Hi, I'd like us to build a rack server case for small studios and labs that own one rack and keep everything in it: a full-size workstation board plus a dozen hard drives. It's a 6U case for a standard 19-inch rack (482.6 mm across the front, holes 465.1 mm apart, 450 mm free between the posts), at most 600 mm deep behind the front posts. We'd sell it without board, supplies or drives, about 3,000 a year. Factory cost should be around €300 with fans and drive electronics. Empty, it should stay under 20 kg.

It must take twelve 3.5-inch SAS or SATA drives (101.6 x 147 x 26.1 mm), or 2.5-inch ones in the same places. They're changed from the front while the machine runs, with no tools at the rack, and they need to be lockable. Four more 2.5-inch system drives can sit inside. The board is anything up to SSI-EEB (305 x 330 mm), with eight card slots and 130 mm clear above the board where the processors sit. Some customers fit a radiator for three 120 mm fans at the front. Power is either ordinary ATX supplies (150 x 86 mm) or a redundant unit (84 x 77 x 260 mm, about 2.5 kg), and there should be room for two. Reckon on 10 W per drive and 250 W around the board, with the air no more than 15 °C warmer on its way out, even with one fan dead.

People drag these out by the front, so allow 250 N on each side. Cases also ship with up to 4 kg of cards fitted, and pallets get 2 g bumps. We cut, punch, fold, press, weld, machine and powder coat metal ourselves. Outside we have moulders, casters, extruders, spring and rubber makers, circuit-board assemblers and the usual catalogues.

# The design

## What the numbers ask for

Air: 370 W at a 15 K rise needs 370 / (1.2 × 1005 × 15) = 0.0205 m³/s, or 20.5 l/s. The drives' 120 W take 6.6 l/s of that and the board's 250 W take 13.8.

Height: 6U is 266.7 mm, so the body is 265. Width: 438, because the ears and their screw heads must also pass between the posts.

Loads: 250 N on each side at the front, 4 × 9.81 × 2 = 78 N from the cards on a pallet, and the push that plugs in a drive. I take 25 N for that push.

I draw the case lying on its top cover. Heights therefore run from the top cover toward the bottom one, and y runs forward from the rear.

## Where twelve drives, two supplies and a big board fit

An EEB board and an ATX supply side by side need 305 + 150 = 455 mm. Between the side walls there are 435.6, so the supplies need a level of their own. They are 86 high, and three flat drives at 28 mm pitch take 84, so both share one lower chamber 91.8 deep. A deck parts it from the board.

| Choice | Alternative | Why it loses |
|---|---|---|
| Drives flat, 4 columns × 3 rows | Twelve on edge in one row | A 107 mm pitch stands upright instead of 84: 23 mm less above the board, 121 instead of 144, under the 130 asked |
| Three equal drive boards, one per row | One board behind all twelve | Boards 19.5 high at 28 pitch leave 8.5 mm open for air; one board would need slots cut for it, and its volume would be 3,000 instead of 9,000 |
| Bare galvanised sheet inside and at the rear, powder on the other outer faces | Powder everywhere | The €300 aim: a coat that few would see, plus masking wherever the sheets must earth each other |
| Aluminium door | Steel door | 438 × 265 × 1.2 mm weighs 1.1 kg in steel before piercing, 0.4 in aluminium |

The supplies and the system-drive cage sit at the rear, the drives at the front, and a fan wall between them. The wall's rear face is 287 mm from the case's rear, which leaves 27 mm for cables behind a 260 mm supply.

## The deck

It is 1.2 mm galvanised steel. Card brackets end in tongues that pass through it and stand 1.5 mm out on the supply side. Two raised pads, 2.5 high, hold ATX supplies clear of them. The pads' outlines are irregular, so the deck is formed in a press tool while most other large sheets are punched and folded.

## Getting a live drive in and out

Each drive rides in a steel tray between bridges pressed out of the dividers and the cage's sides. The bridges hold the tray's walls down from above and carry its floor; only the lowest row lies on the cage itself. So no separate rails are needed. The tray's floor is mostly open: the air gap between two drives is then 28 − 26.1 = 1.9 mm, against 1.1 over solid floor.

A lever across the tray's front seats the plug. Its finger end is 70.5 mm from the pivot and its tooth bears on the bay's wall 7 mm from it, a ratio of 10, so 25 N at the plug takes 2.5 N at the finger. Two ears on the bezel stop against the opposite wall's edge, so the circuit board is not the stop.

A sliding catch holds the lever shut. It overlaps the lever's hook by 1.7 mm and travels 2.5. Once released, a spring throws the lever to 45°. Pulling further makes its heel pry the tray out by about 2.8 mm.

The drive boards are 3.0 thick. At 1.6 they would bow (3 / 1.6)³ = 6.6 times as much under the plug's push.

## Moving the air

Three 80 × 15 fans draw air past the drives. Three 120 × 25 fans on the front panel blow into the board's chamber and two 80 × 25 fans at the rear empty it; what these leave goes out through the side meshes. The fan wall reaches the cover and side walls, and slit rubber grommets close its cable openings, so little air runs back.

The rear fans alone would not do for the board. One moves 21 l/s free; if half of that gets through with the other dead, it falls short of 13.8, and the board's air warms by 250 / (1.2 × 1005 × 0.0105) = 19.7 °C. A front fan moves 33 l/s free. With one of the three dead, two at half their free flow bring in 33 l/s. Even if half of this escapes through the dead fan's opening, 16.5 l/s remain, and the rise is 250 / (1.2 × 1005 × 0.0165) = 12.6 °C. With a rear fan dead, all three front fans still blow.

## Covers, ears and lock

Each cover drops four pins into L-slots, slides 6 mm forward and takes two screws. Lips hook the bottom cover's middle to the front rail and the fan wall, so it can't sag.

Ears are 2 mm steel and carry 9 mm rod handles. With 250 N at mid-grip and the ends taken as free, bending is 250 × 141 / 4 = 8,800 N·mm. On a section modulus of 71.6 mm³ that is 123 MPa, against 235 for the steel. Each end pulls 125 N on the ear, 7.5 mm out from the middle of its side leg. If 20 mm of height shares that, the ear sees 125 × 7.5 / 13.3 = 70 MPa. Its four M4 screws take about 63 N each in shear.

The door hangs in spare holes of the ears and has a cam lock.

## Pieces and how they are made

| Pieces | Material | Process at this volume |
|---|---|---|
| Deck | Galvanised 1.2 | Laser blank, press tool |
| Rear wall, slot panel, cages, cover rails, fan wall, card holder | Galvanised 1.0–1.2 | Turret punch, brake; bends at about one thickness radius |
| Supply plates, slot shield, front rail | Galvanised 0.8–2 | Laser; only the rail is bent. The vented supply blank is punched |
| Side walls, meshes, covers, front panel, sill, ears | Steel 0.8–2 | Turret, brake where folded, powder; earthing faces masked |
| Tray pans, dividers, slot covers, holder brackets, cover lips | Steel 0.8–1.2, galvanised except the lips | Progressive die, 6,000–36,000 a year |
| Tray bezels, levers, catches, sleds, card feet, door grips | PC-ABS V0 | Injection moulding; 0.5° draft on most walls |
| Light pipes | Clear PC | Injection moulding, heat-staked |
| Grommets | EPDM | Compression moulding |
| Handles | S235 rod | Bent, end-tapped |
| Tray springs | Spring steel wire; stainless strip for the earthing finger | Coiled; progressive die |
| Door | Aluminium 5052, 1.2 | Turret, brake, powder |
| Drive and control boards | FR4 | Board assembler |

Fans, guards, sockets, lock, standoffs, pins, rivets and screws are catalogue parts.

## Putting it together

1. Press standoffs and nuts into the deck.
2. Rivet dividers and front rail to the drive cage, add the drive boards, and set the cage on the deck.
3. Add the loaded fan wall and the system-drive cage, and screw all three down from the board's side.
4. Rivet the rear wall's foot to the deck. Fit left wall, slot panel, right wall, front panel with its three fans, and sill, then rivet these.
5. Fit slot covers, card holder, ears, meshes and top cover.
6. Slide the trays in with levers open and shut them. Bottom cover and door come last.

## Against the brief

| Target | Verdict |
|---|---|
| 19-inch, 6U, 450 between posts | Met: 265 high; 447.4 over the ear screws' heads |
| 600 deep behind the posts | Met: 524 to the rear screw heads |
| Under 20 kg empty | Met: 18.5, with three front fans at about 0.2 each |
| Twelve drives, 3.5 or 2.5 inch, no tools at the rack | Met, with the door off |
| Lockable | Met: keyed door |
| Four system drives | Met |
| EEB board, eight slots | Met |
| 130 above the board at the processors | Met: 143.7 from the board to the card holder, the lowest place there |
| Front radiator, three 120 fans | Met: hole pattern and vents in the front panel; the fans there then go on the radiator's back |
| Two supplies, ATX or redundant | Room met for two ATX, or one redundant and one ATX; that the adapter bears the redundant one isn't shown yet. Two redundant units don't fit, as the second bay takes ATX only; whether they are wanted is still to be asked, and if so, that bay needs a taller opening and an adapter of its own |
| 15 °C rise, one fan dead | Not shown yet. The board's 12.6 °C is an estimate that leaves out the side meshes' loss and a radiator's drag; if these take more than 16.5 − 13.8 = 2.7 l/s, it fails. The drives' flow has no sum. Both sides are to be tested before release |
| 250 N each side | Met by calculation: 123 MPa in the handle against 235, 70 in the ear against 140 for DC01 |
| Cards on a pallet, 2 g | Holder about 90 MPa by calculation (78 × 408 / 4 = 7,960 N·mm on 88 mm³), a third of DX51D's least tensile strength, 270; whole case to be tested |
| €300 | Not costed, so open: bought parts and our own work must be priced before release. Bare inner sheet, one drive board used three times and die-made trays serve it |

Weak spots, of which I accept all but the first two and the redundant supply:
- **Board-side air.** That half of a fan's free flow gets through is an estimate, and some air leaves by the side meshes before it has passed the board. The case must therefore not be released until a test with one fan stopped, front or rear, shows a rise of 15 °C or less. The front fans add to the cost.
- **Drive air.** The 1.9 mm gaps are narrow, so the drives' flow also needs measuring: before release, their air too must stay within the 15 °C with one drive fan stopped.
- **Door.** It must come off before any drive is changed.
- **Prying.** The lever only starts the plug out of its socket; the hand pulls the rest.
- **Redundant supply.** It hangs from its rear face alone. That puts 2.5 × 9.81 × 130 = 3,190 N·mm on the 2 mm adapter, whose stress and sag must be worked out before release; failing that, the supply needs a bracket from the deck, which isn't in the model yet.
- **Drive fans.** Changing one means drawing the case out and taking a cover off.

design.py (build123d, millimetres) builds the pieces and their assembly, and ends with product, the parts list, where each made piece names the folder of its shop programs. Its other words: bodies: what moves as one, the first standing still; joins: how the copies of a body hold; joints: a tree, each at 0 in the pose drawn; after: joints that move first; holds_by: the pair that keeps a setting, or hand, or load; stops: copies that meet at the end of a range; springs: their two ends; cables: drawn only; order: each copy with the way it comes from, and how far; show: about six seconds of the product at work; comes_out: pulls right out; beside: lies by the product; yearly: how many are made in a year; spec: the ratings, loads, sizes and flows of such a product; tools: tool points with their payload. Part 1 of 3:

FILE: design.py
from math import radians, sqrt, tan

from build123d import *
from build123d.topology import SkipClean

# The case lies on its top cover, front toward +y, rear face at y = 0. Bottom cover, door and the spare supply plate lie beside it.

# ---- Shell
# Punched blanks are too large or too limp to tumble: both faces are brushed before folding and coating, to break their edges 0.2
W, H, FRONT, DEPTH = 438, 265, 501.5, 522
T, THIN, LIGHT, EAR_T = 1.2, 1.0, 0.8, 2.0  # sheet gauges; a bend's inside radius is one thickness unless given
OUT, MID = W / 2, H / 2
IN = OUT - T  # inner face of a side wall
FLAT = IN - 2 * T  # where the bend of a flange that lies on a side wall begins
WEB = IN - T / 2  # middle of such a flange
LIP = FRONT - 20  # the covers end here
SKIRT, GAP, SKIRT_IN = 12.5, 0.3, IN + 0.25
DECK = 172  # face of the deck toward the drive chamber
UNDER, DECK_FLANGE, DECK_Y = DECK - T, DECK + 14, (2.6, FRONT - 1.5)
RAIL_TOP, RAIL_FOOT, RAIL_EDGE, RAIL_TAB, FRONT_RAIL_EDGE = H - T, H - 27, 212.2, 206.5, 465.7
RAIL_RIVETS = [(y, H - 19.5) for y in (60, 240, 440)]
CORNER_RIVETS = [(211, 7), (211, 17.5)]
PEG_SLOTS, PEG_SLIDE, PEG_Z, COVER_SCREW_Y = (89, 390), 6, H - 8, 35
COVER_PINS = [(y + PEG_SLIDE, PEG_Z) for y in PEG_SLOTS]
DECK_RIVETS = [(y, DECK + 8) for y in (20, 108, 198, 300, 385, 442)]
FOOT_RIVETS = [(x, 7) for x in (-166, -14.5, 85)]
REAR_RIVET, FRONT_RIVET, PANEL_RIVETS = (8, 215), (490.5, 150), [(7, 45), (7, 150)]
HOLDER_X, HOLDER_Y, HOLDER_Z, HOLDER_W, BAR_SCREW_X = 210, 130, 6, 33.6, 204
HOLDER_SCREWS = [(HOLDER_Y + s * 9, 19.5) for s in (-1, 1)]
REAR_FLANGE, LIP_SIZE, LIP_ANGLE = H - 6.5, (206, 20, 9.5), 15  # of the covers; lip: length, welded foot, ramp
FAN_SCREW, EARTH, WASHER_T = 5.3, (150, 186), 0.5  # hole for a 5 mm fan screw; earth terminal in the rear wall
SLIDE_THREADS = [(y, 200) for y in (22.5, 206, 316.5)]  # M4, for slide rails
SIDE_HOLES = [(397, z) for z in (175.5, 184.5, 230, 239)]
SIDE_FAN, MESH = (233, 97), (22, 444, 13.5, 170)
MESH_SCREWS = [(y, z) for y in (28, 438) for z in (30.5, 153)]

# ---- Rack ears: EIA-310, 6U
RACK_W, RACK_HOLES, U = 482.6, 465.1, 44.45
EAR_REAR, EAR_Y, EAR_Z = 476, 490.5, (20, 65, 200, 245)
SPARE_Y = EAR_Y + DEPTH - FRONT  # second row of holes: takes the door's pins and dimples, and stays bare to earth it
HANDLE_X, HANDLE_Z, HANDLE_D, HANDLE_OUT, HANDLE_R, HANDLE_TAP = 227.5, (33.5, 174.5), 9, 27.5, 13, 10

# ---- Deck: ATX and SSI-EEB holes from the datum hole
DATUM, SEAT = (-143.8, 28.4), DECK - 8.7
atx = lambda *holes: [(DATUM[0] + x, DATUM[1] + y) for x, y in holes]
atx_rows = lambda *rows: atx(*[(x, y) for y in rows for x in (0, 124.46, 281.94)])
STANDOFFS = atx((0, 0), (124.46, 0), (281.94, 22.86)) + atx_rows(154.94, 227.33, 312.42)  # the last row, SSI-EEB's, lies under the cage
SPARE_HOLES = atx((78.74, 0), (58.42, 154.94), (78.74, 154.94), (78.74, 177.8), (281.94, 182)) + atx_rows(250.2) + [(0, 280)]
SUPPLY_NUTS, SUPPLY_POST = [(-166.5, 146), (-82, 146), (-155, 190), (-93.5, 190)], (-124, 254)
DECK_KEYHOLES = [(s * x, 314.5) for s in (-1, 1) for x in (25, 120, 170)]
GROMMETS, GROMMET, MEMBRANE, NECK = [(-188, 229), (168, 229)], (50, 68), (34, 58), (37, 61)
PAD_H, PAD_SLOPE, PAD_HOLES = 2.5, 3.5, [(-3.8, 147), (80.5, 147)]  # the two embosses on which ATX supplies lie
PADS = [[(-183.5, 42.5), (-63, 42.5), (-63, 133), (-92.5, 133), (-92.5, 180), (-99, 190), (-92.5, 200), (-92.5, 233), (-149, 233), (-149, 193),
         (-138, 190), (-138, 177), (-153.5, 174), (-153.5, 133), (-183.5, 133)],
        [(-26, 42.5), (4, 42.5), (4, 22.5), (75, 22.5), (75, 42.5), (105, 42.5), (105, 161.5), (-26, 161.5)]]

# ---- Rear: ATX supply faces, I/O window and PCIe slots
SUPPLY_X, SUPPLY_Z = (-123, 42), DECK + PAD_H + 43
ATX_WINDOW, ATX_HOLES = (126, 62), [(-69, -37), (69, -37), (69, 27), (-45, 37)]  # the inset holes, and so the fan, toward the bottom cover's vents
BLANK_SCREWS = [(SUPPLY_X[1] + x, SUPPLY_Z + z) for x, z in ATX_HOLES]
ADAPTER_SCREWS = [(SUPPLY_X[0] + s * 81, SUPPLY_Z + z) for s in (-1, 1) for z in (-32, 32)]
PANEL_Y = DATUM[1] - 12.27  # inner face of the slot panel
IO_X, IO_Z, IO = DATUM[0] + 131.98, SEAT + 2.24, (158.75, 44.45)
SLOTS, LEDGE = [-167 + 20.32 * i for i in range(8)], SEAT - 109.8  # PCIe CEM: the ledge carries the tab of a card that is seated in its socket
BRACKET, BRACKET_TAB, CARD_X, CARD_TOP = 9.21, (-6.67, 12.38), 7.5, LEDGE - 6.3  # PCIe CEM, from the middle of a slot
NOTCH, NOTCH_W = (BRACKET, PANEL_Y - 5.08), 4.42  # PCIe CEM, for the screw
SLOT_SCREW = (BRACKET, NOTCH[1] - 0.45)  # within the notch's play of 0.7, and its collar clear of the bend
LEDGE_X, LEDGE_GAP = (SLOTS[0] - 11, SLOTS[-1] + 14.5), 16  # the brackets' tabs pass through the gap
SHIELD_SCREWS = [(x, LEDGE - 22) for x in (SLOTS[0], SLOTS[-1])]
FOOT_SCREW_Z, FOOT_T = 13.5, 2.5
CARD_FEET = [(x + CARD_X, FOOT_SCREW_Z) for x in SLOTS]
REAR_FANS = [(36, 72), (121, 72)]

# ---- Drive cage, 4 columns by 3 rows
COLUMN, ROW, CAGE_TOP, CAGE_REAR = 107, 28, 259.7, 322.3
CAGE_FRONT, BOARD_Y, BACKPLANE_T, BOARD_T = FRONT - 3.5, 330.5, 3.0, 1.6
WALLS = [COLUMN * i for i in range(-2, 3)]
COLUMNS = [x + COLUMN / 2 for x in WALLS[:4]]
ROWS = [CAGE_TOP - 14.8 - ROW * i for i in range(3)]
BAYS = [(x, FRONT, z) for z in ROWS for x in COLUMNS]
INSET = 5.5  # screws and rivets from the middle of their cage wall
SCREW_X = [x + INSET for x in WALLS[:4]] + [WALLS[4] - INSET]
TABS, TAB_RIVETS, TAB_PEG = [(416.5, 49), (350.7, 24.5)], (420, 346.5), 356
FOOT_SCREWS, BOARD_SCREW_Z = (360, 470), 6.5
CAGE_SCREWS = [(x, y) for x in SCREW_X for y in FOOT_SCREWS]
GUIDE_Y, GUIDE_Z, GUIDE_W = [y + d for y in (356, 412.5, 469) for d in (-8.5, 8.5)], -5.75, (8.5, 8.5, 6.5)
LIP_RIVETS = [(x + INSET, FRONT - 9) for x in WALLS[1:4]]
DIVIDER_RIVETS = [(x + INSET, y) for x in WALLS[1:4] for y in TAB_RIVETS]
MOLEX_X, HEADER_X, HOST_X, HOST_Z = (158.5, 185), (-192, -180, 27, 127.5, 139.5), -63, 3.5
BOARD_EDGE = (-6.2, 13.3)

# ---- Tray, about the middle of its bay's mouth
PAN_X, PAN_Z, PAN_EDGE, PAN_REAR, BEZEL, BEZEL_Z = 52.75, 13.55, -5.5, -168.7, 16, 13.5
DRIVE, DRIVE_X = (101.6, 147, 26.1), -0.2  # SFF-8301
MATED, TONGUE_ROOT = 8.35, (4.9, 4.6)  # SFF-8482: the plug's root from the board with the tray at its stop, and inside a 3.5 or 2.5 inch drive's end
DRIVE_REAR, SMALL_REAR = (BOARD_Y - FRONT + MATED - root for root in TONGUE_ROOT)
DRIVE_Z, DRIVE_PLAY, BEAD_W = PAN_Z - LIGHT, 0.3, 6.2  # play: between the pan's beads, for the drive's width of +-0.25
DRIVE_HOLE = 4.3  # ASME B18.2.8, for 6-32; a flat head (100 degrees, 6.65 across) seats in it, sunk in the bead
DRIVE_SCREWS = [(DRIVE_REAR + 28.5 + y, DRIVE_Z - 6.35) for y in (0, 101.6)]
PLUG = (DRIVE_X + 20.68, DRIVE_Z - 3.5)  # SFF-8482
SMALL_HOLES = [(s * 30.86, y) for s in (-1, 1) for y in (14, 90.6)]  # SFF-8201, from the plug's end
PRONG_END, PRONG_Z = -4.5, (6.5, PAN_Z - 2 * LIGHT)  # the pan's walls run on into the bezel
BULGE, ARC_R, LEVER_Z, LEVER_T, LEVER_END, WAIST = 6, 237, 5, 2.2, 24, (-35.6, 20, 2.5)  # waist: from, to, half its height
PIVOT, PIN_HOLE, HUB, HUB_TOP, TOOTH, OPEN = (-46.5, -7.5), 1.98, 9.6, 1.4, (7.5, 0.15, -1.15), 45  # tooth: reach, front, back
HEEL_Y = -4.5  # floor of the notch in the bay's wall, on which the lever pries
HOOK_Y, OVERTRAVEL = -6.1, 0.5  # back of the lever's hook, and how far it goes past the catch
CHANNEL, CHEEK, CATCH_X, CATCH_L, CATCH_TRAVEL, CATCH_WALL = 5.2, 26.5, 29, 10, 2.5, 1.4
CATCH_TAIL, LEAD_IN = 6, 30  # how far the catch's side walls run on, and the lean of the ramps on its nose and the lever's hook
VENT, VENT_R, VENTS = (6.7, 5.9), 0.6, [(-47.3 + 7.7 * i, s * 9.35) for i in range(13) for s in (-1, 1)]
BOSSES = [VENTS[3], VENTS[24]]
PIPE_T, PIPE_Z, PIPE_PEGS = 1.2, (-0.5, -3.8), (-30, -95, -158)
PIPE_X = PAN_X - LIGHT - PIPE_T / 2
SPRING_AT, SPRING_L, SPRING_D, WIRE = (CATCH_X + 1.5, -10, 0), 18.5, 4.5, 0.4
COIL_R, COIL_Z, COIL_PITCH, COIL_TURNS, LEGS = 1.6, 1.9, 0.5, 5, ((-30, 10), (40, 10))  # legs: angle, length
FOIL, DRAFT, SHUT_OFF = 0.15, 0.5, 4  # shut-off: lean of the faces on which a mould's halves meet

# ---- Fan wall and 2.5 inch cage
FAN_WALL, FAN_WALL_X, FAN_WALL_EDGE, FAN_WALL_FOOT, FAN_Z = 288.5, 212, 279, (142, 208), 216
FANS, WALL_GROMMETS = [(x, FAN_Z) for x in (-90, 0, 90)], [(s * 170, FAN_Z) for s in (-1, 1)]
FAN_WALL_SCREWS = [(s * 195, 279) for s in (-1, 1)]
FAN_HOLES, SLIM, GUARD_WIRE = 71.5, 15, 1.6
SSD_X, SSD_HALF, SSD_FRONT, SSD_TOP, SLED_PITCH, SLED_H, BARB_Y = 161.5, 43.5, 152.5, 260.5, 18, 10, -9
SLEDS = [189.5 + SLED_PITCH * i for i in range(4)]
SSD_SCREWS = [(SSD_X + s * 36.5, y) for s in (-1, 1) for y in (30, 146)]
SSD_RIVETS = [(y, SSD_TOP - 6.5) for y in (25, 141)]

# ---- Front panel and door
FRONT_FANS = [(x, 66) for x in (-120, 0, 120)]
FRONT_FAN, FRONT_FAN_Y = (25, 119.5, 105), FRONT - T - 25  # depth, frame (a 120 less its play) and holes; rear face
CONTROLS, CONTROL_SIZE, CONTROL_POSTS, POST_H = (120, 150), (100, 28), (-45, 45), 12
BUTTONS, LAMPS, PAIRS_AT = (-31, -13), (4, 13, 22, 31), (12, -7)
USB, USB_SCREWS, USB_PORTS = (0, 150), (-36, 36), [(-20, 12.5, 5.1), (0, 12.5, 5.1), (20, 8.4, 2.6)]
LOCK, DOOR_X, DOOR_REAR = (-169.5, MID), OUT - 0.5, FRONT + 0.5
DOOR_CATCHES, TONGUE = [(SPARE_Y, z) for z in (EAR_Z[0], EAR_Z[-1])], 38
GRIP = [(DOOR_X, -52), (DOOR_X, 52), (195, 41), (195, -41)]

# ---- Forms pressed into sheet, and the honeycomb
M3 = dict(type="extrude", tap=3, pitch=0.5, h=1.1)
M4 = dict(type="extrude", tap=4, pitch=0.7, h=1.3)
SINK_RIVET = dict(type="countersink", d=6.1, hole=3.1, cone=120)
SINK_CAGE = dict(type="countersink", d=5.5, hole=3.1, cone=120)
SINK_M3 = dict(type="countersink", d=4.7, hole=3.3, cone=90)
SINK_M4 = dict(type="countersink", d=7, hole=4.5, cone=90)
SINK_PEG = dict(type="countersink", d=2.8, hole=1.8, cone=90)
GUIDE = dict(type="bridge", l=14, h=1.8)
HEX = 4.5

X, Y, Z = Plane.YZ.offset, lambda y: Plane.XZ.offset(-y), Plane.XY.offset
square = lambda centres, size: [(u + a * size / 2, v + b * size / 2) for u, v in centres for a in (-1, 1) for b in (-1, 1)]
across = lambda centre, offsets: [(centre[0] + u, centre[1]) for u in offsets]
both = lambda points: [(s * u, v) for s in (-1, 1) for u, v in points]


def on(plane, way, points):
    """Places on a plane that face up (way 1) or down (-1) its axis."""
    return [Plane(plane.from_local_coords(p), plane.x_dir, Vector(*map(abs, plane.z_dir)) * way).location for p in points]


def holes(d, points, mode=Mode.ADD):
    with Locations(*points):
        Circle(d / 2, mode=mode)


def windows(l, w, points, r=0, mode=Mode.ADD):
    with Locations(*points):
        RectangleRounded(l, w, r, mode=mode) if r else Rectangle(l, w, mode=mode)


def patch(u0, u1, v0, v1, r=0, mode=Mode.ADD):
    windows(abs(u1 - u0), abs(v1 - v0), [((u0 + u1) / 2, (v0 + v1) / 2)], r, mode)


def keyholes(big, small, length, points):
    holes(big, points)
    with Locations(*[(u, v + length / 2) for u, v in points]):
        SlotCenterToCenter(length, small, rotation=90)


def pierce(depth=2.5):
    extrude(amount=depth, both=True, mode=Mode.SUBTRACT)


def fold(axis, lo, hi, t, *path, r=None):
    """Bent sheet along the middle line `path`, from lo to hi on the axis."""
    points = [Vector(p) for p in path]
    with BuildSketch(axis(lo)) as section:
        with BuildLine():
            start = points[0]
            for a, b, c in zip(points, points[1:], points[2:]):
                before, after = (b - a).normalized(), (c - b).normalized()
                setback = ((r or t) + t / 2) * tan(radians(before.get_angle(after) / 2))
                start = TangentArc(Line(start, b - before * setback) @ 1, b + after * setback, tangent=before) @ 1
            Line(start, points[-1])
        trace(line_width=t)
    extrude(section.sketch, hi - lo, dir=axis(hi).origin - axis(lo).origin)


def form(tool, t, plane, way, points):
    """Forms in the sheet whose middle is `plane`, standing (or, if sunk, opening) toward `way`."""
    kind, h = tool["type"], tool.get("h", 0)
    with BuildPart() as bump:
        if kind == "emboss":
            with BuildSketch():
                Circle(tool["d"] / 2 + h) if "d" in tool else RectangleRounded(tool["l"] + 2 * h, tool["w"] + 2 * h, tool["r"] + h)
            extrude(amount=h, taper=45)
        elif kind == "bridge":
            with BuildSketch(Plane.XZ if tool.get("angle") is None else Plane.YZ):
                Trapezoid(tool["l"], h, 45, align=(Align.CENTER, Align.MIN))
            extrude(amount=tool["w"] / 2, both=True)
        elif kind == "countersink":
            Cone(tool["hole"] / 2, tool["d"] / 2, (tool["d"] - tool["hole"]) / 2 / tan(radians(tool["cone"] / 2)), align=(None, None, Align.MAX))
        else:
            Cylinder((tool["tap"] + t if kind == "extrude" else tool["d"]) / 2, h, align=(None, None, Align.MIN))
    places = on(plane, way, points)
    add([p * Pos(0, 0, t / 2) * bump.part for p in places], mode=Mode.SUBTRACT if kind == "countersink" else Mode.ADD)
    if kind not in ("extrude", "countersink"):
        add([p * Pos(0, 0, -t / 2) * bump.part for p in places], mode=Mode.SUBTRACT)
    if bore := tool.get("tap") or tool.get("hole"):
        add([p * Pos(0, 0, -t) * Solid.make_cylinder(bore / 2, 2 * t + h) for p in places], mode=Mode.SUBTRACT)


def honeycomb(centre, columns, rows, t, d=None):
    """Hexagons with webs one thickness wide, within a circle if d is given; in bands of rows, each its rim and then its cells."""
    pitch = HEX + max(t, THIN)
    at = lambda i, j: Vector(centre) + Vector(i - (columns - 1) / 2, (j - (rows - 1) / 2) * sqrt(3) / 2) * pitch
    seam = lambda j: [at(k / 2, j - (2 - (k + j) % 2) / 3) for k in range(-1, 2 * columns)]
    row = lambda j: [c for c in (at(i + j % 2 / 2, j) for i in range(columns - j % 2)) if not d or (c - centre).length < (d - HEX) / 2]
    cells = lambda js: [[c + Vector(0, HEX / sqrt(3)).rotate(Axis.Z, a) for a in range(0, 360, 60)] for j in js for c in row(j)]
    if d:
        return [[[Vector(0.53 * d, 0).rotate(Axis.Z, a) + centre for a in range(15, 360, 30)], *cells(range(rows))]]
    return [[seam(j) + seam(min(j + 3, rows))[::-1], *cells(range(j, min(j + 3, rows)))] for j in range(0, rows, 3)]


def grilles(centres, d):
    return [band for centre in centres for band in honeycomb(centre, 21, 25, T, d)]


def perforated(part, plane, t, bands):
    """The part with bands of holes laid into the sheet whose middle is `plane`."""
    wires = [[Wire.make_polygon(map(plane.offset(-t / 2).from_local_coords, polygon)) for polygon in band] for band in bands]
    fields = (Sketch() + [Face(rim) for rim, *_ in wires]).faces()
    frame = part.cut(*[Solid.extrude(field, plane.z_dir * t) for field in fields])
    with SkipClean():
        return frame.fuse(*[Solid.extrude(Face(rim, cells), plane.z_dir * t) for rim, *cells in wires], glue=True)


# ---- Shell

def make_left_wall():
    """Its countersinks, and the lands under its screws, stay bare: rivets and screws earth it and the mesh."""
    y, z = SIDE_FAN
    fans = [(y + d, z) for d in (-120, 0, 120)]
    with BuildPart() as p:
        with BuildSketch(X(-OUT)):
            patch(0, FRONT, SKIRT + GAP, H - SKIRT - GAP)
            patch(LIP, FRONT, 1.5, H - 1.5)
            holes(4.5, SIDE_HOLES + [(EAR_Y, v) for v in EAR_Z], Mode.SUBTRACT)
            with Locations(*fans):  # three 120 or two 140 fans behind the mesh
                RegularPolygon(56, 8, major_radius=False, rotation=22.5, mode=Mode.SUBTRACT)
        extrude(amount=T)
        wall, rails = X(-OUT + T / 2), RAIL_RIVETS + [(u, H - v) for u, v in RAIL_RIVETS]
        form(SINK_RIVET, T, wall, -1, rails + DECK_RIVETS + PANEL_RIVETS + [REAR_RIVET, FRONT_RIVET])
        form(SINK_M3, T, wall, -1, HOLDER_SCREWS)
        form(dict(type="countersink", d=7, hole=FAN_SCREW, cone=90), T, wall, -1, square(fans, 105) + square([(y - 70, z), (y + 70, z)], 124.5))
        form(M3, T, wall, 1, MESH_SCREWS)
        form(M4, T, wall, 1, SLIDE_THREADS)
    return p.part


def make_right_wall():
    return mirror(make_left_wall(), Plane.YZ)


def make_left_rail():
    """Bare zinc: carries a cover's edge and earths it. Turned over, it serves the top cover on the other side."""
    top = RAIL_TOP - T / 2
    with BuildPart() as p:
        fold(Y, 0, LIP - GAP, T, (-WEB, RAIL_FOOT), (-WEB, top), (-RAIL_EDGE, top))
        with BuildSketch(Z(RAIL_TOP - T)):
            patch(-RAIL_EDGE, -RAIL_TAB, 0, 23.3)
        extrude(amount=T)
        with BuildSketch(X(-WEB)):
            holes(3.1, RAIL_RIVETS)
            holes(3.4, [(u, H - v) for u, v in HOLDER_SCREWS])
            for y in PEG_SLOTS:
                patch(y - 2.5, y + 2.5, PEG_Z - 1.75, H)
                patch(y, y + PEG_SLIDE + 2, PEG_Z - 1.75, PEG_Z + 1.75)
        pierce(2.8)
        form(SINK_RIVET, T, Z(top), 1, [(-x, y) for x, y in CORNER_RIVETS])
        form(M3, T, X(-WEB), 1, [(COVER_SCREW_Y, PEG_Z)])
    return p.part


def make_right_rail():
    return mirror(make_left_rail(), Plane.YZ)


def make_side_mesh():
    y0, y1, z0, z1 = MESH
    with BuildPart() as p:
        with BuildSketch(X(0)):
            patch(*MESH, r=2)
            holes(3.4, MESH_SCREWS, Mode.SUBTRACT)
        extrude(amount=LIGHT)
    return perforated(p.part, X(LIGHT / 2), LIGHT, honeycomb(((y0 + y1) / 2, (z0 + z1) / 2), 72, 31, LIGHT))


def pad(outline, z):
    """One emboss of the deck as a solid that stands on height z."""
    with BuildPart() as p:
        with BuildSketch(Z(z)) as foot:
            Polygon(*outline, align=None)
            turn = lambda a, b, c: (b[0] - a[0]) * (c[1] - b[1]) - (b[1] - a[1]) * (c[0] - b[0])
            outer = [b for a, b, c in zip(outline[-1:] + outline, outline, outline[1:] + outline) if turn(a, b, c) > 0]
            fillet(foot.vertices().filter_by(lambda v: any((v - Vertex(*b, 0)).center().length < 0.1 for b in outer)), 8.5)
            fillet(foot.vertices().filter_by(lambda v: any((v - Vertex(*b, 0)).center().length < 0.1 for b in outline)), 5.5)
        extrude(amount=PAD_H, taper=Vector(PAD_H, PAD_SLOPE).get_angle(Vector(1, 0)))
    return p.part

def deck_channel():
    with BuildPart() as p:
        fold(Y, *DECK_Y, T, (-WEB, DECK_FLANGE), (-WEB, DECK - T / 2), (WEB, DECK - T / 2), (WEB, DECK_FLANGE))
        with BuildSketch(Z(DECK)):
            holes(4.2, STANDOFFS + SPARE_HOLES + SUPPLY_NUTS + [SUPPLY_POST])
            holes(3.4, CAGE_SCREWS + SSD_SCREWS + FAN_WALL_SCREWS)
            holes(3.1, FOOT_RIVETS)
            keyholes(8, 3.6, 7.5, DECK_KEYHOLES)
            windows(12, 2.4, [(x, PANEL_Y + 0.8) for x in SLOTS], 0.6)
            windows(*NECK, GROMMETS, 2)
        pierce()
    return p.part


def make_deck():
    with BuildPart() as p:
        add(deck_channel())
        add([pad(outline, DECK) for outline in PADS])
        add([pad(outline, UNDER) for outline in PADS], mode=Mode.SUBTRACT)
        with BuildSketch(Z(DECK + PAD_H)):
            holes(4.2, PAD_HOLES)
        pierce()
        with BuildSketch(X(0)):
            holes(3.1, DECK_RIVETS)
        pierce(OUT)
    return p.part

def make_rear_wall():
    top, foot = RAIL_TOP - 1.5 * T, UNDER - T / 2
    with BuildPart() as p:
        fold(X, -FLAT, FLAT, T, (PANEL_Y - T - GAP, foot), (T / 2, foot), (T / 2, top), (12.5, top))  # its foot backs the slot panel's edge at the I/O window
        fold(Z, 195, 235, T, (-WEB, 15), (-WEB, T / 2), (WEB, T / 2), (WEB, 15))
        with BuildSketch(Z(top - T / 2)):
            windows(FLAT - RAIL_TAB + 1, 11, both([((FLAT + RAIL_TAB - 1) / 2, 17.5)]))
        extrude(amount=T)
        with BuildSketch(Y(0)):
            patch(SUPPLY_X[0] - 71.5, SUPPLY_X[0] + 71.5, DECK + 5, H)
            windows(*ATX_WINDOW, [(SUPPLY_X[1], SUPPLY_Z - 1)], 2)  # second ATX supply, 150 x 86
            holes(4, BLANK_SCREWS)
            patch(128, 134, top - 4.5, H)
        pierce(4.5)
        with BuildSketch(Z(top), Z(foot)):
            holes(3.1, both(CORNER_RIVETS))
        pierce()
        with BuildSketch(X(0)):
            holes(3.1, [REAR_RIVET])
        pierce(OUT)
        form(SINK_RIVET, T, Z(foot), -1, FOOT_RIVETS)
        form(M3, T, Y(T / 2), 1, ADAPTER_SCREWS)
        form(M4, T, Y(T / 2), 1, [EARTH])
    return p.part


def supply_plate(t, window, z, screws):
    """A plate for the first bay, with its window at height z; it ends under the bottom cover's rear flange."""
    x = SUPPLY_X[0]
    with BuildPart() as p:
        with BuildSketch(Y(0)):
            patch(x - 87, x + 87, DECK + 0.5, REAR_FLANGE - GAP, 3)
            windows(*window, [(x, z)], 1, Mode.SUBTRACT)
            holes(3.4, ADAPTER_SCREWS, Mode.SUBTRACT)
            holes(4, [(x + u, SUPPLY_Z + v) for u, v in screws], Mode.SUBTRACT)
        extrude(amount=t)
    return p.part


def make_supply_adapter():
    """Carries a 2U redundant supply, 84 x 77, by its face alone."""
    return supply_plate(EAR_T, (85, 78), SUPPLY_Z - 1.5, both([(47, -31.5), (47, 34.5)]))


def make_atx_adapter():  # takes the other's place for an ATX supply, 150 x 86
    return supply_plate(T, ATX_WINDOW, SUPPLY_Z - 1, ATX_HOLES)


def make_supply_blank():
    middle = Y(T + THIN / 2)
    with BuildPart() as p:
        with BuildSketch(Y(T + THIN)):
            windows(148, 84, [(SUPPLY_X[1], SUPPLY_Z)], 3)
        extrude(amount=THIN)
        form(M3, THIN, middle, 1, BLANK_SCREWS)
    return perforated(p.part, middle, THIN, honeycomb((SUPPLY_X[1], SUPPLY_Z - 1), 22, 13, THIN))


def make_slot_panel():
    y = PANEL_Y - T / 2
    with BuildPart() as p:
        fold(X, -RAIL_TAB + 1, RAIL_TAB - 1, T, (y, UNDER), (y, 1.5 * T), (y + 12, 1.5 * T))
        with BuildSketch(Y(PANEL_Y)):
            patch(-FLAT, FLAT, 6, UNDER)
        extrude(amount=T)
        fold(Z, 30, UNDER - 4, T, (-WEB, 0), (-WEB, y), (WEB, y), (WEB, 0))
        with BuildSketch(Y(y)):
            patch(IO_X, IO_X + IO[0], IO_Z, IO_Z - IO[1], 0.9)  # ATX I/O window
            windows(14.5, 89, [(x, LEDGE + 55) for x in SLOTS], 1)  # PCIe slots
            patch(LEDGE_X[0] - 2, LEDGE_X[1] + 2, LEDGE - LEDGE_GAP, LEDGE + 3.5)
            holes(FAN_SCREW, square(REAR_FANS, FAN_HOLES))
        pierce()
        fold(X, *LEDGE_X, T, (y, LEDGE + 4), (y, LEDGE + T / 2), (PANEL_Y - 11.5, LEDGE + T / 2), r=THIN)
        with BuildSketch(X(0)):
            holes(3.1, PANEL_RIVETS)
        pierce(OUT)
        form(M3, T, Z(LEDGE + T / 2), 1, [(x + SLOT_SCREW[0], SLOT_SCREW[1]) for x in SLOTS])
        form(M3, T, Y(y), 1, SHIELD_SCREWS)
    return perforated(p.part, Y(y), T, grilles(REAR_FANS, 78))


def make_slot_shield():  # shuts the gap over the ledge once the cards are in
    x0, x1 = LEDGE_X
    with BuildPart() as p:
        with BuildSketch(Y(PANEL_Y - T)):
            patch(x0 - 5, x1 + 5, LEDGE - 27, LEDGE + 6, 2)
            patch(x0 - GAP, x1 + GAP, LEDGE - LIGHT - 0.2, LEDGE + 7, mode=Mode.SUBTRACT)
            holes(3.4, SHIELD_SCREWS, Mode.SUBTRACT)
        extrude(amount=LIGHT)
    return p.part


def make_slot_cover():  # PCIe CEM bracket 120 x 18.42 with its offset tab
    y, (x0, x1), w = PANEL_Y + LIGHT / 2, BRACKET_TAB, BRACKET
    outline = [(x0, 2), (x1, 2), (w, 5), (w, 108), (5.1, 112), (5.1, 120), (-5.1, 120), (-5.1, 112), (-w, 108), (-w, 5)]
    with BuildPart() as p:
        fold(X, x0, x1, LIGHT, (PANEL_Y - 10.6, LEDGE - LIGHT / 2), (y, LEDGE - LIGHT / 2), (y, LEDGE + 2))
        with BuildSketch(Y(PANEL_Y + LIGHT)):
            Polygon(*[(u, LEDGE + v) for u, v in outline], align=None)
        extrude(amount=LIGHT)
        with BuildSketch(Y(y)):
            windows(4, 4, both([(3, LEDGE + 16 + 6 * i) for i in range(14)]), 0.5)
        with BuildSketch(Z(LEDGE)):
            with Locations((NOTCH[0] + 3, NOTCH[1])):
                SlotCenterToCenter(6, NOTCH_W)
        pierce()
    return p.part


def make_card_holder():  # lies on two brackets, and lifts out between the rails' lips
    y0, y1, z = HOLDER_Y - HOLDER_W / 2, HOLDER_Y + HOLDER_W / 2, HOLDER_Z
    with BuildPart() as p:
        fold(X, -HOLDER_X, HOLDER_X, T, (y0, 18), (y0, z), (y1, z), (y1, 18))
        with BuildSketch(Z(z)):
            holes(3.6, both([(BAR_SCREW_X, HOLDER_Y)]))
        pierce()
        form(M3, T, Y(y1), -1, CARD_FEET)
    return p.part


def make_holder_bracket():
    x, z = IN - 1.5 * T, HOLDER_Z + T
    with BuildPart() as p:
        fold(Y, -14.5, 14.5, T, (x, 26), (x, z), (BAR_SCREW_X - 6, z))
        form(M3, T, X(x), -1, [(u - HOLDER_Y, v) for u, v in HOLDER_SCREWS])
        form(M3, T, Z(z), 1, [(BAR_SCREW_X, 0)])
    return p.part


def make_card_foot():  # about its screw; it is slid down until its notch sits on a card's edge
    notch = CARD_TOP - FOOT_SCREW_Z
    with BuildPart() as p:
        with BuildSketch(Y(0)):
            Polygon((-6, -8.8), (6, -8.8), (6, notch + 4), (4.5, notch + 4), (0.9, notch), (-0.9, notch), (-4.5, notch + 4), (-6, notch + 4), align=None)
            with Locations((0, -0.7)):
                SlotCenterToCenter(7.4, 3.3, rotation=90, mode=Mode.SUBTRACT)
        extrude(amount=-FOOT_T, taper=DRAFT)
    return p.part


def make_front_panel():  # behind the door
    y = FRONT - T / 2
    with BuildPart() as p:
        fold(X, -IN, IN, T, (LIP, T / 2), (y, T / 2), (y, 6))
        with BuildSketch(Y(FRONT)):
            patch(-FLAT, FLAT, 6, ROWS[-1] - ROW / 2 - 0.6)
        extrude(amount=T)
        fold(Z, 9, UNDER - 3, T, (-WEB, LIP), (-WEB, y), (WEB, y), (WEB, LIP))
        with BuildSketch(Y(y)):
            holes(FAN_SCREW, square(FRONT_FANS, 105))  # 120 fans or a 360 radiator
            holes(4.2, across(CONTROLS, CONTROL_POSTS))
            holes(11, across(CONTROLS, BUTTONS))
            holes(3.4, across(CONTROLS, LAMPS))
            holes(3.4, across(USB, USB_SCREWS))
            windows(14.5, 7.5, across(USB, [x for x, _, _ in USB_PORTS]), 1)  # pass a USB-C plug's overmould, 12.35 x 6.5
        pierce()
        with BuildSketch(X(0)):
            holes(3.1, [FRONT_RIVET])
        pierce(OUT)
        for s in (-1, 1):
            form(M4, T, X(s * WEB), -s, [(EAR_Y, z) for z in EAR_Z[:2]])
        form(dict(type="bridge", l=56, w=14, h=7.5, angle=90), T, Y(y), 1, [(LOCK[0] - 18, LOCK[1])])  # keeper of the lock's cam
    return perforated(p.part, Y(y), T, grilles(FRONT_FANS, 116))


def make_front_sill():
    z = H - T / 2
    with BuildPart() as p:
        fold(X, -FLAT, FLAT, T, (LIP, z), (FRONT - T / 2, z), (FRONT - T / 2, H - 5.4))
        fold(Y, LIP, FRONT - 3.6, T, (-WEB, 190), (-WEB, z), (WEB, z), (WEB, 190))
        for s in (-1, 1):
            form(M4, T, X(s * WEB), -s, [(EAR_Y, v) for v in EAR_Z[2:]])
    return p.part


def make_front_rail():
    """The bottom cover's front edge slides over the two outer tongues, and its lip hooks under the middle one."""
    top, foot = RAIL_TOP - THIN / 2, CAGE_TOP + THIN / 2
    step = [(CAGE_FRONT, foot), (LIP + 5, foot), (LIP - 1.5, top)]
    with BuildPart() as p:
        fold(X, -RAIL_EDGE + GAP, RAIL_EDGE - GAP, THIN, *step, (473, top))
        with BuildSketch(Z(RAIL_TOP - THIN)):
            Polygon((-110, 474), (-110, 470), (-105, FRONT_RAIL_EDGE), (105, FRONT_RAIL_EDGE), (110, 470), (110, 474), align=None)
        extrude(amount=THIN)
        for x0, x1 in ((116, RAIL_EDGE - GAP), (GAP - RAIL_EDGE, -116)):
            fold(X, x0, x1, THIN, (474, top), (471.3, top), (467.7, top - 1.3))
        with BuildSketch(Z(top), Z(foot)):
            windows(3.6, 14, both([(111, 469.5)]), 1.7)
            holes(3.1, LIP_RIVETS)
        pierce(1)
    return p.part


def cover(t):
    """Pins in its skirts drop into the rails' L-slots; it then slides forward and takes two screws. It stays bare where it lies on rails and lips."""
    x, y, z = SKIRT_IN + t / 2, -0.1 - t / 2, RAIL_TOP + t / 2
    fold(Y, 0, EAR_REAR - 0.5, t, (-x, H - SKIRT), (-x, z), (x, z), (x, H - SKIRT))  # the skirts stop short of the ears
    with BuildSketch(Z(RAIL_TOP)) as front:
        patch(t - SKIRT_IN, SKIRT_IN - t, EAR_REAR - 1, LIP - GAP)
    extrude(front.sketch, t)
    with BuildSketch(Z(z)) as relief:
        windows(2 * RAIL_TAB + 3, 6, [(0, 0)])
    extrude(relief.sketch, t, both=True, mode=Mode.SUBTRACT)
    fold(X, 0.5 - RAIL_TAB, RAIL_TAB - 0.5, t, (4, z), (y, z), (y, REAR_FLANGE))  # stiffens the rear edge and laps its seam
    with BuildSketch(X(0)) as seats:
        holes(3.5, COVER_PINS)
    extrude(seats.sketch, W, both=True, mode=Mode.SUBTRACT)
    for s in (-1, 1):
        form(SINK_M3, t, X(s * x), s, [(COVER_SCREW_Y, PEG_Z)])


def make_top_cover():
    with BuildPart() as p:
        cover(T)
    return p.part


def make_bottom_cover():
    with BuildPart() as p:
        cover(THIN)
    return perforated(p.part, Z(RAIL_TOP + THIN / 2), THIN, honeycomb((-43.5, 85.5), 56, 29, THIN))


def make_cover_lip():
    """Spot-welded by its foot. Two hook the bottom cover to front rail and fan wall; two on the front panel carry the top cover's edge."""
    length, foot, ramp = LIP_SIZE
    tip = Vector(ramp, 0).rotate(Axis.Z, -LIP_ANGLE)
    with BuildPart() as p:
        fold(X, -length / 2, length / 2, THIN, (-foot, -THIN / 2), (0, -THIN / 2), (tip.X, tip.Y - THIN / 2))
    return p.part


def make_rack_ear():
    x, y = OUT + EAR_T / 2, DEPTH - EAR_T / 2
    with BuildPart() as p:
        fold(Z, 0, H, EAR_T, (x, EAR_REAR), (x, y), (RACK_W / 2, y), r=EAR_T / 2)  # tighter, to leave room for the handle
        fillet(p.edges().filter_by(Axis.Y).group_by(Axis.X)[-1] + p.edges().filter_by(Axis.X).group_by(Axis.Y)[0], 2)
        with BuildSketch(Y(y)):
            with Locations(*[(RACK_HOLES / 2, MID + U * (i - 2.5)) for i in range(6)]):
                SlotOverall(9, 7)
        with BuildSketch(X(x)):
            holes(4.5, [(u, v) for u in (EAR_Y, SPARE_Y) for v in EAR_Z])
        pierce(1.5)
        form(SINK_M4, EAR_T, Y(y), -1, [(HANDLE_X, v) for z in HANDLE_Z for v in (z, H - z)])
    return p.part


def make_handle():
    z0, z1 = HANDLE_Z
    with BuildPart() as p:
        with BuildLine(Plane.YZ):
            FilletPolyline((0, z0), (HANDLE_OUT, z0), (HANDLE_OUT, z1), (0, z1), radius=HANDLE_R)
        with BuildSketch(Y(0)):
            holes(HANDLE_D, [(0, z0)])
        sweep()
        with BuildSketch(Y(0)):
            holes(4, [(0, z0), (0, z1)])
        extrude(amount=-HANDLE_TAP, mode=Mode.SUBTRACT)
        with BuildSketch(Y(0)):
            holes(3.3, [(0, z0), (0, z1)])
        extrude(amount=-HANDLE_TAP - 2, mode=Mode.SUBTRACT)
    return p.part


# ---- Drive chamber

def bay_wall(x, way, sides):
    """A cage wall at x, its foot and backplane tabs turned toward `way`; guides stand out on `sides`."""
    tab = BOARD_Y + THIN / 2
    for z in ROWS:
        fold(Z, z + BOARD_SCREW_Z - 4.5, z + BOARD_SCREW_Z + 3.8, THIN, (x, tab + 4), (x, tab), (x + way * 10, tab))
    form(M3, THIN, Y(tab), 1, [(x + way * INSET, z + BOARD_SCREW_Z) for z in ROWS])
    form(M3, THIN, Z(DECK + THIN / 2), 1, [(x + way * INSET, y) for y in FOOT_SCREWS])
    for s in sides:
        for z, w in zip(ROWS, GUIDE_W):
            form(dict(GUIDE, w=w), THIN, X(x), s, [(y, z + GUIDE_Z - w / 2) for y in GUIDE_Y[s > 0::2]])


def latch_slots():
    windows(8, 2 * CHANNEL + 0.6, [(FRONT + PIVOT[1] + TOOTH[1] + 0.2 - 4, z) for z in ROWS])
    windows(4, 2 * CHANNEL + 0.6, [(FRONT + HEEL_Y + 2, z) for z in ROWS])


def make_drive_cage():
    x, top, foot = WALLS[-1], CAGE_TOP - THIN / 2, DECK + THIN / 2
    with BuildPart() as p:
        fold(Y, BOARD_Y + 3.5, CAGE_FRONT, THIN, (11 - x, foot), (-x, foot), (-x, top), (x, top), (x, foot), (x - 11, foot))
        fold(X, 1.5 - x, x - 1.5, THIN, (BOARD_Y + 4, top), (CAGE_REAR + THIN / 2, top), (CAGE_REAR + THIN / 2, CAGE_TOP - 4.8))
        with BuildSketch(X(-x)):
            latch_slots()
        pierce()
        with BuildSketch(X(0)):  # room for the blind rivets of deck and side walls
            holes(7, [(y, z) for y, z in DECK_RIVETS if y > BOARD_Y])
        pierce(OUT)
        for s in (-1, 1):
            bay_wall(s * x, -s, [-s])
        form(dict(type="emboss", l=55, w=90, r=7, h=0.5), THIN, Z(top), 1, [(u + 6.3, 412.4) for u in COLUMNS])
        for y, length in TABS:  # pockets for the dividers' tabs
            form(dict(type="emboss", l=11, w=length + 0.5, r=1.5, h=THIN), THIN, Z(top), 1, [(u + 5, y) for u in WALLS[1:4]])
        form(dict(type="emboss", l=9.6, w=17, r=4.7, h=0.5), THIN, Z(top), 1, [(u - 9, 352.7) for u in COLUMNS])
        form(SINK_CAGE, THIN, Z(top), -1, LIP_RIVETS)
        with BuildSketch(Z(top)):
            holes(3.1, DIVIDER_RIVETS + [(u + INSET, TAB_PEG) for u in WALLS[1:4]])
            keyholes(7.4, 3.6, 8, [(u - 9, 349.5) for u in COLUMNS])
            holes(8.4, [(u - 9, 467.5) for u in COLUMNS])
            patch(-199.6, -191.4, 431, 455, 2)
            windows(5.5, 7.5, [(u, 330.3) for u in [-207.5, 207.5] + [v + 2.6 for v in WALLS[1:4]]], 0.5)
        pierce()
    return p.part


def make_divider():
    top, foot = CAGE_TOP - THIN / 2, DECK + THIN / 2
    with BuildPart() as p:
        fold(Y, BOARD_Y + 3.5, CAGE_FRONT, THIN, (11, foot), (0, foot), (0, top - 0.6))
        for y, length in TABS:
            with BuildSketch(X(0)):
                windows(length + 2, 4, [(y, top - 0.2)])
            pierce()
            fold(Y, y - length / 2 + 0.7, y + length / 2 - 0.7, THIN, (0, top - 4), (0, top), (9.7, top))
        with BuildSketch(X(0)):
            latch_slots()
        pierce()
        bay_wall(0, 1, [-1, 1])
        form(SINK_CAGE, THIN, Z(top), -1, [(INSET, y) for y in TAB_RIVETS])
        form(dict(type="halfshear", d=2.9, h=0.6), THIN, Z(top), 1, [(INSET, TAB_PEG)])
    return p.part


def make_backplane():
    """One row of four drives."""
    with BuildPart() as p:
        with BuildSketch() as board:
            patch(WALLS[0] - 0.5, WALLS[-1] + 0.5, -BOARD_EDGE[0], -BOARD_EDGE[1])
            fillet(board.vertices(), 1)
            holes(3.2, [(x, -BOARD_SCREW_Z) for x in SCREW_X], Mode.SUBTRACT)
            holes(1.8, [(x + 5.08 * (i - 1.5), 0) for x in MOLEX_X for i in range(4)], Mode.SUBTRACT)
        extrude(amount=BACKPLANE_T)
    return p.part


def make_control_board():
    with BuildPart() as p:
        with BuildSketch():
            RectangleRounded(*CONTROL_SIZE, 2)
            holes(3.2, [(x, 0) for x in CONTROL_POSTS], Mode.SUBTRACT)
        extrude(amount=BOARD_T)
    return p.part

def make_fan_wall():
    """It reaches the cover, the rails and the side walls, so that no air runs back round it. The fans are screwed on from its rear."""
    y, top, foot = FAN_WALL - T / 2, RAIL_TOP - T / 2, DECK + T / 2
    with BuildPart() as p:
        fold(X, -FAN_WALL_X, FAN_WALL_X, T, (y, DECK + 0.2), (y, top), (FAN_WALL_EDGE, top))
        fillet(p.edges().filter_by(Axis.Z).group_by(Axis.Y)[0], 5)
        with BuildSketch(Y(FAN_WALL)):  # under the rails' lips
            patch(T + GAP - IN, IN - T - GAP, DECK + 2, top - 3)
            patch(GAP - IN, IN - GAP, DECK_FLANGE + GAP, RAIL_FOOT - GAP)
        extrude(amount=T)
        for x0, x1 in (FAN_WALL_FOOT, [-x for x in FAN_WALL_FOOT[::-1]]):
            with BuildSketch(Y(y)):
                windows(x1 - x0 + 4, 7, [((x0 + x1) / 2, DECK)])
            pierce()
            fold(X, x0, x1, T, (y, DECK + 5), (y, foot), (FAN_WALL - 14.5, foot))
        fillet(p.edges().filter_by(Axis.Z).group_by(Axis.Y)[0], 5)
        with BuildSketch(Y(y)):
            windows(*NECK, WALL_GROMMETS, 2)
            holes(FAN_SCREW, square(FANS, FAN_HOLES))
        pierce()
        form(M3, T, Z(foot), 1, FAN_WALL_SCREWS)
    return perforated(p.part, Y(y), T, grilles(FANS, 78))


def make_grommet():
    """About the middle of the sheet that it grips; the slit membrane lies below its face."""
    (l, w), rim = MEMBRANE, 1.6
    with BuildPart() as p:
        with BuildSketch(Z(T / 2)) as face:
            windows(*GROMMET, [(0, 2.2)])
            fillet(face.vertices().group_by(Axis.Y)[-1], 8)
            fillet(face.vertices().group_by(Axis.Y)[0], 1)
        extrude(amount=rim)
        with BuildSketch():
            RectangleRounded(*NECK, 2)
        extrude(amount=T / 2, both=True)
        with BuildSketch(Z(-T / 2)):
            RectangleRounded(NECK[0] + 4, NECK[1] + 4, 4)
        extrude(amount=-rim)
        with BuildSketch(Z(T / 2 + 0.8), Z(-T / 2 - 0.2 - 3)):
            RectangleRounded(l, w, 0.6)
        extrude(amount=3, mode=Mode.SUBTRACT)
        with BuildSketch():
            Rectangle(1, w - 2)
            Rectangle(l - 2, 1)
            for a in (45, 135, 225, 315):
                with Locations(Pos(0, 13 if a < 180 else -13) * Rot(0, 0, a)):
                    Rectangle(21, 1, align=(Align.MIN, Align.CENTER))
        pierce()
    return p.part

def ssd_wall(s):
    """The foot, guides and latch windows of the 2.5 inch cage's left (-1) or right wall."""
    x, foot = s * (SSD_HALF - THIN / 2), DECK + THIN / 2
    fold(Y, 17, SSD_FRONT, THIN, (x - s * 12, foot), (x, foot), (x, DECK + 5))
    with BuildSketch(X(x)) as latches:
        windows(8, SLED_H + 0.6, [(y, z) for y in (48, SSD_FRONT + BARB_Y) for z in SLEDS])
    extrude(latches.sketch, THIN, both=True, mode=Mode.SUBTRACT)
    form(M3, THIN, Z(foot), 1, [(u - SSD_X, v) for u, v in SSD_SCREWS if s * (u - SSD_X) > 0])
    form(dict(type="bridge", l=70, w=SLED_PITCH - SLED_H - 0.4, h=1.5), THIN, X(x), -s, [(95, SLEDS[0] + SLED_PITCH * (i - 0.5)) for i in range(5)])


def make_ssd_cage():
    x, top = SSD_HALF - THIN / 2, SSD_TOP - THIN / 2
    with BuildPart() as p:
        fold(Y, 3, SSD_FRONT, THIN, (-x, DECK + 4), (-x, top), (x + THIN, top), (x + THIN, SSD_TOP - 11))
        ssd_wall(-1)
        with BuildSketch(Z(top)):
            windows(3, 15, [(THIN / 2 + 6 * i, 74.3 + 18 * j) for i in range(-6, 7) for j in range(4)])
        pierce()
        form(dict(type="emboss", l=78, w=1.5, r=0.7, h=0.5), THIN, Z(top), 1, [(THIN / 2, SSD_FRONT - 2.5)])
        form(SINK_CAGE, THIN, X(x + THIN), 1, SSD_RIVETS)
    return p.part


def make_ssd_cage_side():  # a piece of its own, since the brake can't close so deep a channel
    with BuildPart() as p:
        with BuildSketch(X(SSD_HALF - THIN)):
            patch(3, SSD_FRONT, DECK + 4, SSD_TOP - 2.2)
            holes(3.1, SSD_RIVETS, Mode.SUBTRACT)
        extrude(amount=THIN)
        ssd_wall(1)
    return p.part


def make_sled():
    """For a 2.5 inch drive, about the cage's front edge. Barbs on two spring arms sit in the cage's windows."""
    x, wall, floor, rear = SSD_HALF - THIN - 0.25, 1.7, 2, -106
    arm = [(x, rear), (x, BARB_Y - 3), (x + 1, BARB_Y + 2), (x + 1, BARB_Y + 3.8), (x, BARB_Y + 3.8), (x, 0.1), (x + 1.2, 0.1), (x + 1.2, 2),
           (x - 1.5, 11.5), (x - 4, 11), (x - wall, 1), (x - wall, rear)]
    with BuildPart() as p:
        with BuildSketch(Z(SLED_H / 2)):
            Polygon(*arm, align=None)
            mirror(about=Plane.YZ)
        extrude(amount=SLED_H, dir=(0, 0, -1), taper=DRAFT)
        with BuildSketch(Z(SLED_H / 2)):  # floor
            patch(0.5 - x, x - 0.5, rear - 1, -27)
            patch(-36, 36, -35, -10, 3)
            patch(-24, 24, -96, -20, 5, Mode.SUBTRACT)
            holes(3.4, [(u, -3 - v) for u, v in SMALL_HOLES], Mode.SUBTRACT)
        extrude(amount=-floor)
        fillet(p.edges(Select.NEW).group_by(Axis.Z)[0], floor / 2)
    return p.part


# ---- Tray

def make_tray_pan():
    """Two prongs of its walls wedge into the bezel and carry it. The front flange takes its screws and shuts the catch in, and leaves the vents free."""
    x, z, front = PAN_X - LIGHT / 2, PAN_Z - LIGHT / 2, -BEZEL - LIGHT / 2
    small = [(PLUG[0] - 4.8 + u, SMALL_REAR + v) for u, v in SMALL_HOLES]
    strip = small[0][0]  # of floor, under a 2.5 inch drive's inner screws
    (w0, w1, waist), rib = WAIST, CHANNEL + 1
    (z0, z1), taper = PRONG_Z, (BEZEL + PRONG_END) * tan(radians(DRAFT))
    (y0, level), (y1, _) = DRIVE_SCREWS
    with BuildPart() as p:
        fold(Y, PAN_REAR, front - 2, LIGHT, (-x, PAN_EDGE), (-x, z), (x, z), (x, PAN_EDGE))
        chamfer(p.edges().filter_by(Axis.X).group_by(Axis.Z)[0].group_by(Axis.Y)[0], 3.5)  # leads in between the guides
        with BuildSketch(X(-PAN_X), X(PAN_X - LIGHT)):
            patch(front - 3, -BEZEL, PAN_EDGE, z1)
            Polygon((-BEZEL, z0), (PRONG_END, z0 + taper), (PRONG_END, z1 - taper), (-BEZEL, z1), align=None)
        extrude(amount=LIGHT)
        fold(X, -43.6, 49, LIGHT, (front - 3, z), (front, z), (front, -12.8))
        with BuildSketch(Y(front)):
            patch(-45, w1, -waist, -PAN_Z)
            patch(0, 41.5, -rib, -PAN_Z)
            patch(w0, strip + 0.5, waist, PAN_Z + 2)
            patch(strip + 4.5, w1, waist, PAN_Z + 2)
            patch(0, 42, rib, PAN_Z + 2)
            holes(2.4, BOSSES)
        with BuildSketch(Z(z)):  # the air passes between two drives through the open floor
            patch(w0, strip + 0.5, -26, -BEZEL + 1)
            patch(w0, strip - 4.5, -30, -BEZEL + 1)
            patch(-47, strip - 4.5, PAN_REAR + 4, -26, 2)
            patch(strip + 4.5, 42, PAN_REAR - 3, -BEZEL + 1)
            with Locations(Pos(-2.5, -93) * Rot(0, 0, 33.5)):  # a brace keeps the empty tray square
                Rectangle(5, 180, mode=Mode.SUBTRACT)
        pierce(1.7)
        form(SINK_PEG, LIGHT, X(x), 1, [(y, sum(PIPE_Z) / 2) for y in PIPE_PEGS])
        for s, play in ((-1, DRIVE_PLAY), (1, 0)):  # the right bead sets the drive to its socket; the screws draw the left one onto it
            depth = round(PAN_X - LIGHT - DRIVE[0] / 2 - s * DRIVE_X - play, 2)
            form(dict(type="emboss", l=y1 - y0 + 8, w=BEAD_W, r=3, h=depth), LIGHT, X(s * x), -s, [((y0 + y1) / 2, level)])
        with BuildSketch(X(0)):
            holes(DRIVE_HOLE, DRIVE_SCREWS)
        pierce(PAN_X)
        form(dict(type="countersink", d=4.4, hole=3.3, cone=90), LIGHT, Z(z), 1, small)
    return p.part


def shut_off():
    """The stretch of the bezel's channel that is moulded from the front; its ends lean, since steel meets steel there."""
    left, lean = 0.5 - PAN_X, (BEZEL - 1) * tan(radians(SHUT_OFF))
    with BuildPart() as p:
        with BuildSketch():
            Polygon((left, 4), (left, 0), (left + lean, -BEZEL), (CHEEK - lean, -BEZEL), (CHEEK, -1), (CHEEK, 4), align=None)
        extrude(amount=BEZEL_Z, both=True)
    return p.part


def lever_channel():
    """The room between the bezel's ribs in which the lever lies; three posts cross it at the back."""
    with BuildPart() as p:
        with BuildSketch(Y(4)):
            patch(-60, CHEEK + 1, -CHANNEL - 0.18, CHANNEL + 0.18)
        extrude(amount=BEZEL + 4, taper=DRAFT)
        add(shut_off(), mode=Mode.INTERSECT)
        with BuildSketch(Y(4)):
            holes(4.5, BOSSES)
        extrude(amount=BEZEL - 3, taper=DRAFT)
    return p.part


def cheek():
    """The bezel's face beside the lever: the lever's arc runs on, a step lower. It ends short of the next lever's heel."""
    with BuildPart() as p:
        with BuildSketch(Z(-BEZEL_Z)):
            with BuildLine():
                side = Polyline((CHEEK - 1.2, 3), (CHEEK - 1.2, -1), (PAN_X - LIGHT, -1), (PAN_X - LIGHT, 0.4))
                RadiusArc(side @ 0, side @ 1, ARC_R)
            make_face()
        extrude(amount=2 * BEZEL_Z, dir=(0, 0, 1))
    return p.part


def make_tray_bezel():
    with BuildPart() as p:
        with BuildSketch(Y(0)):
            patch(-PAN_X, PIPE_X - PIPE_T / 2 - 0.2, -BEZEL_Z, BEZEL_Z)
            patch(0, PAN_X, CHANNEL + 0.1, BEZEL_Z)
        extrude(amount=BEZEL, taper=DRAFT)
        with BuildSketch(Y(-BEZEL)):  # grooves for the pan's prongs
            for s in (-1, 1):
                patch(s * (PAN_X - LIGHT - 0.15), s * (PAN_X + 1), *PRONG_Z)
        extrude(amount=-BEZEL - PRONG_END - 0.5, taper=DRAFT, mode=Mode.SUBTRACT)
        add(cheek())
        with BuildSketch(Y(0)):  # two ears stop on the divider's edge
            windows(5, 1.6, [(COLUMN / 2 - 2.3, s * (BEZEL_Z - 0.8)) for s in (-1, 1)])
        extrude(amount=FRONT - CAGE_FRONT)
        add(lever_channel(), mode=Mode.SUBTRACT)
        with BuildSketch(Y(-BEZEL)):
            patch(PIVOT[0] - 0.8, PIVOT[0] + 10, -6, 6)  # stops the open lever's tooth and seats its spring
            patch(-5, -3, -6, 6)
        extrude(amount=-2)
        with BuildSketch(Y(-BEZEL)):
            patch(LEVER_END - 2.5, LEVER_END - 0.3, -6, 6)  # takes the thumb's push on the shut lever
        extrude(amount=OVERTRAVEL - HOOK_Y - BEZEL, taper=DRAFT)
        with BuildPart(mode=Mode.SUBTRACT):
            with BuildSketch(Y(-BEZEL)):
                patch(0, 48, -CHANNEL - 0.15, CHANNEL + 0.15)  # the catch's pocket
            extrude(amount=1 - BEZEL, taper=DRAFT)
            with BuildSketch(Y(-BEZEL)):
                patch(-60, -10, -CHANNEL - 0.35, CHANNEL + 0.35)  # the channel's open end
            extrude(amount=-BEZEL, taper=DRAFT)
            add(shut_off(), mode=Mode.SUBTRACT)
        with BuildSketch(Y(-BEZEL)):
            patch(45, SPRING_AT[0] + SPRING_L + 0.05, -2.55, 2.55)  # seat of its spring
        extrude(amount=-8.5, taper=DRAFT, mode=Mode.SUBTRACT)
        with BuildSketch(Y(-BEZEL)):
            windows(*VENT, [v for v in VENTS[2:] if v not in BOSSES], VENT_R)
            windows(VENT[0], VENT[1] - 2, [(x, z + z / abs(z)) for x, z in VENTS[:2]], VENT_R)  # lower, to leave the pivot pin its bearings
        extrude(amount=-BEZEL - 4, taper=DRAFT, mode=Mode.SUBTRACT)
        with BuildSketch(Y(-1)):
            patch(CATCH_X, CATCH_X + CATCH_L + CATCH_TRAVEL, -3.7, 3.7)
            windows(PIPE_T + 0.2, 2.3, [(PIPE_X, z) for z in PIPE_Z])
        extrude(amount=-4, mode=Mode.SUBTRACT)
        with BuildSketch(Y(-BEZEL)):
            holes(1.7, BOSSES)
        extrude(amount=-8, mode=Mode.SUBTRACT)
        with BuildSketch():
            holes(PIN_HOLE, [PIVOT])
        pierce(BEZEL_Z)
    return p.part
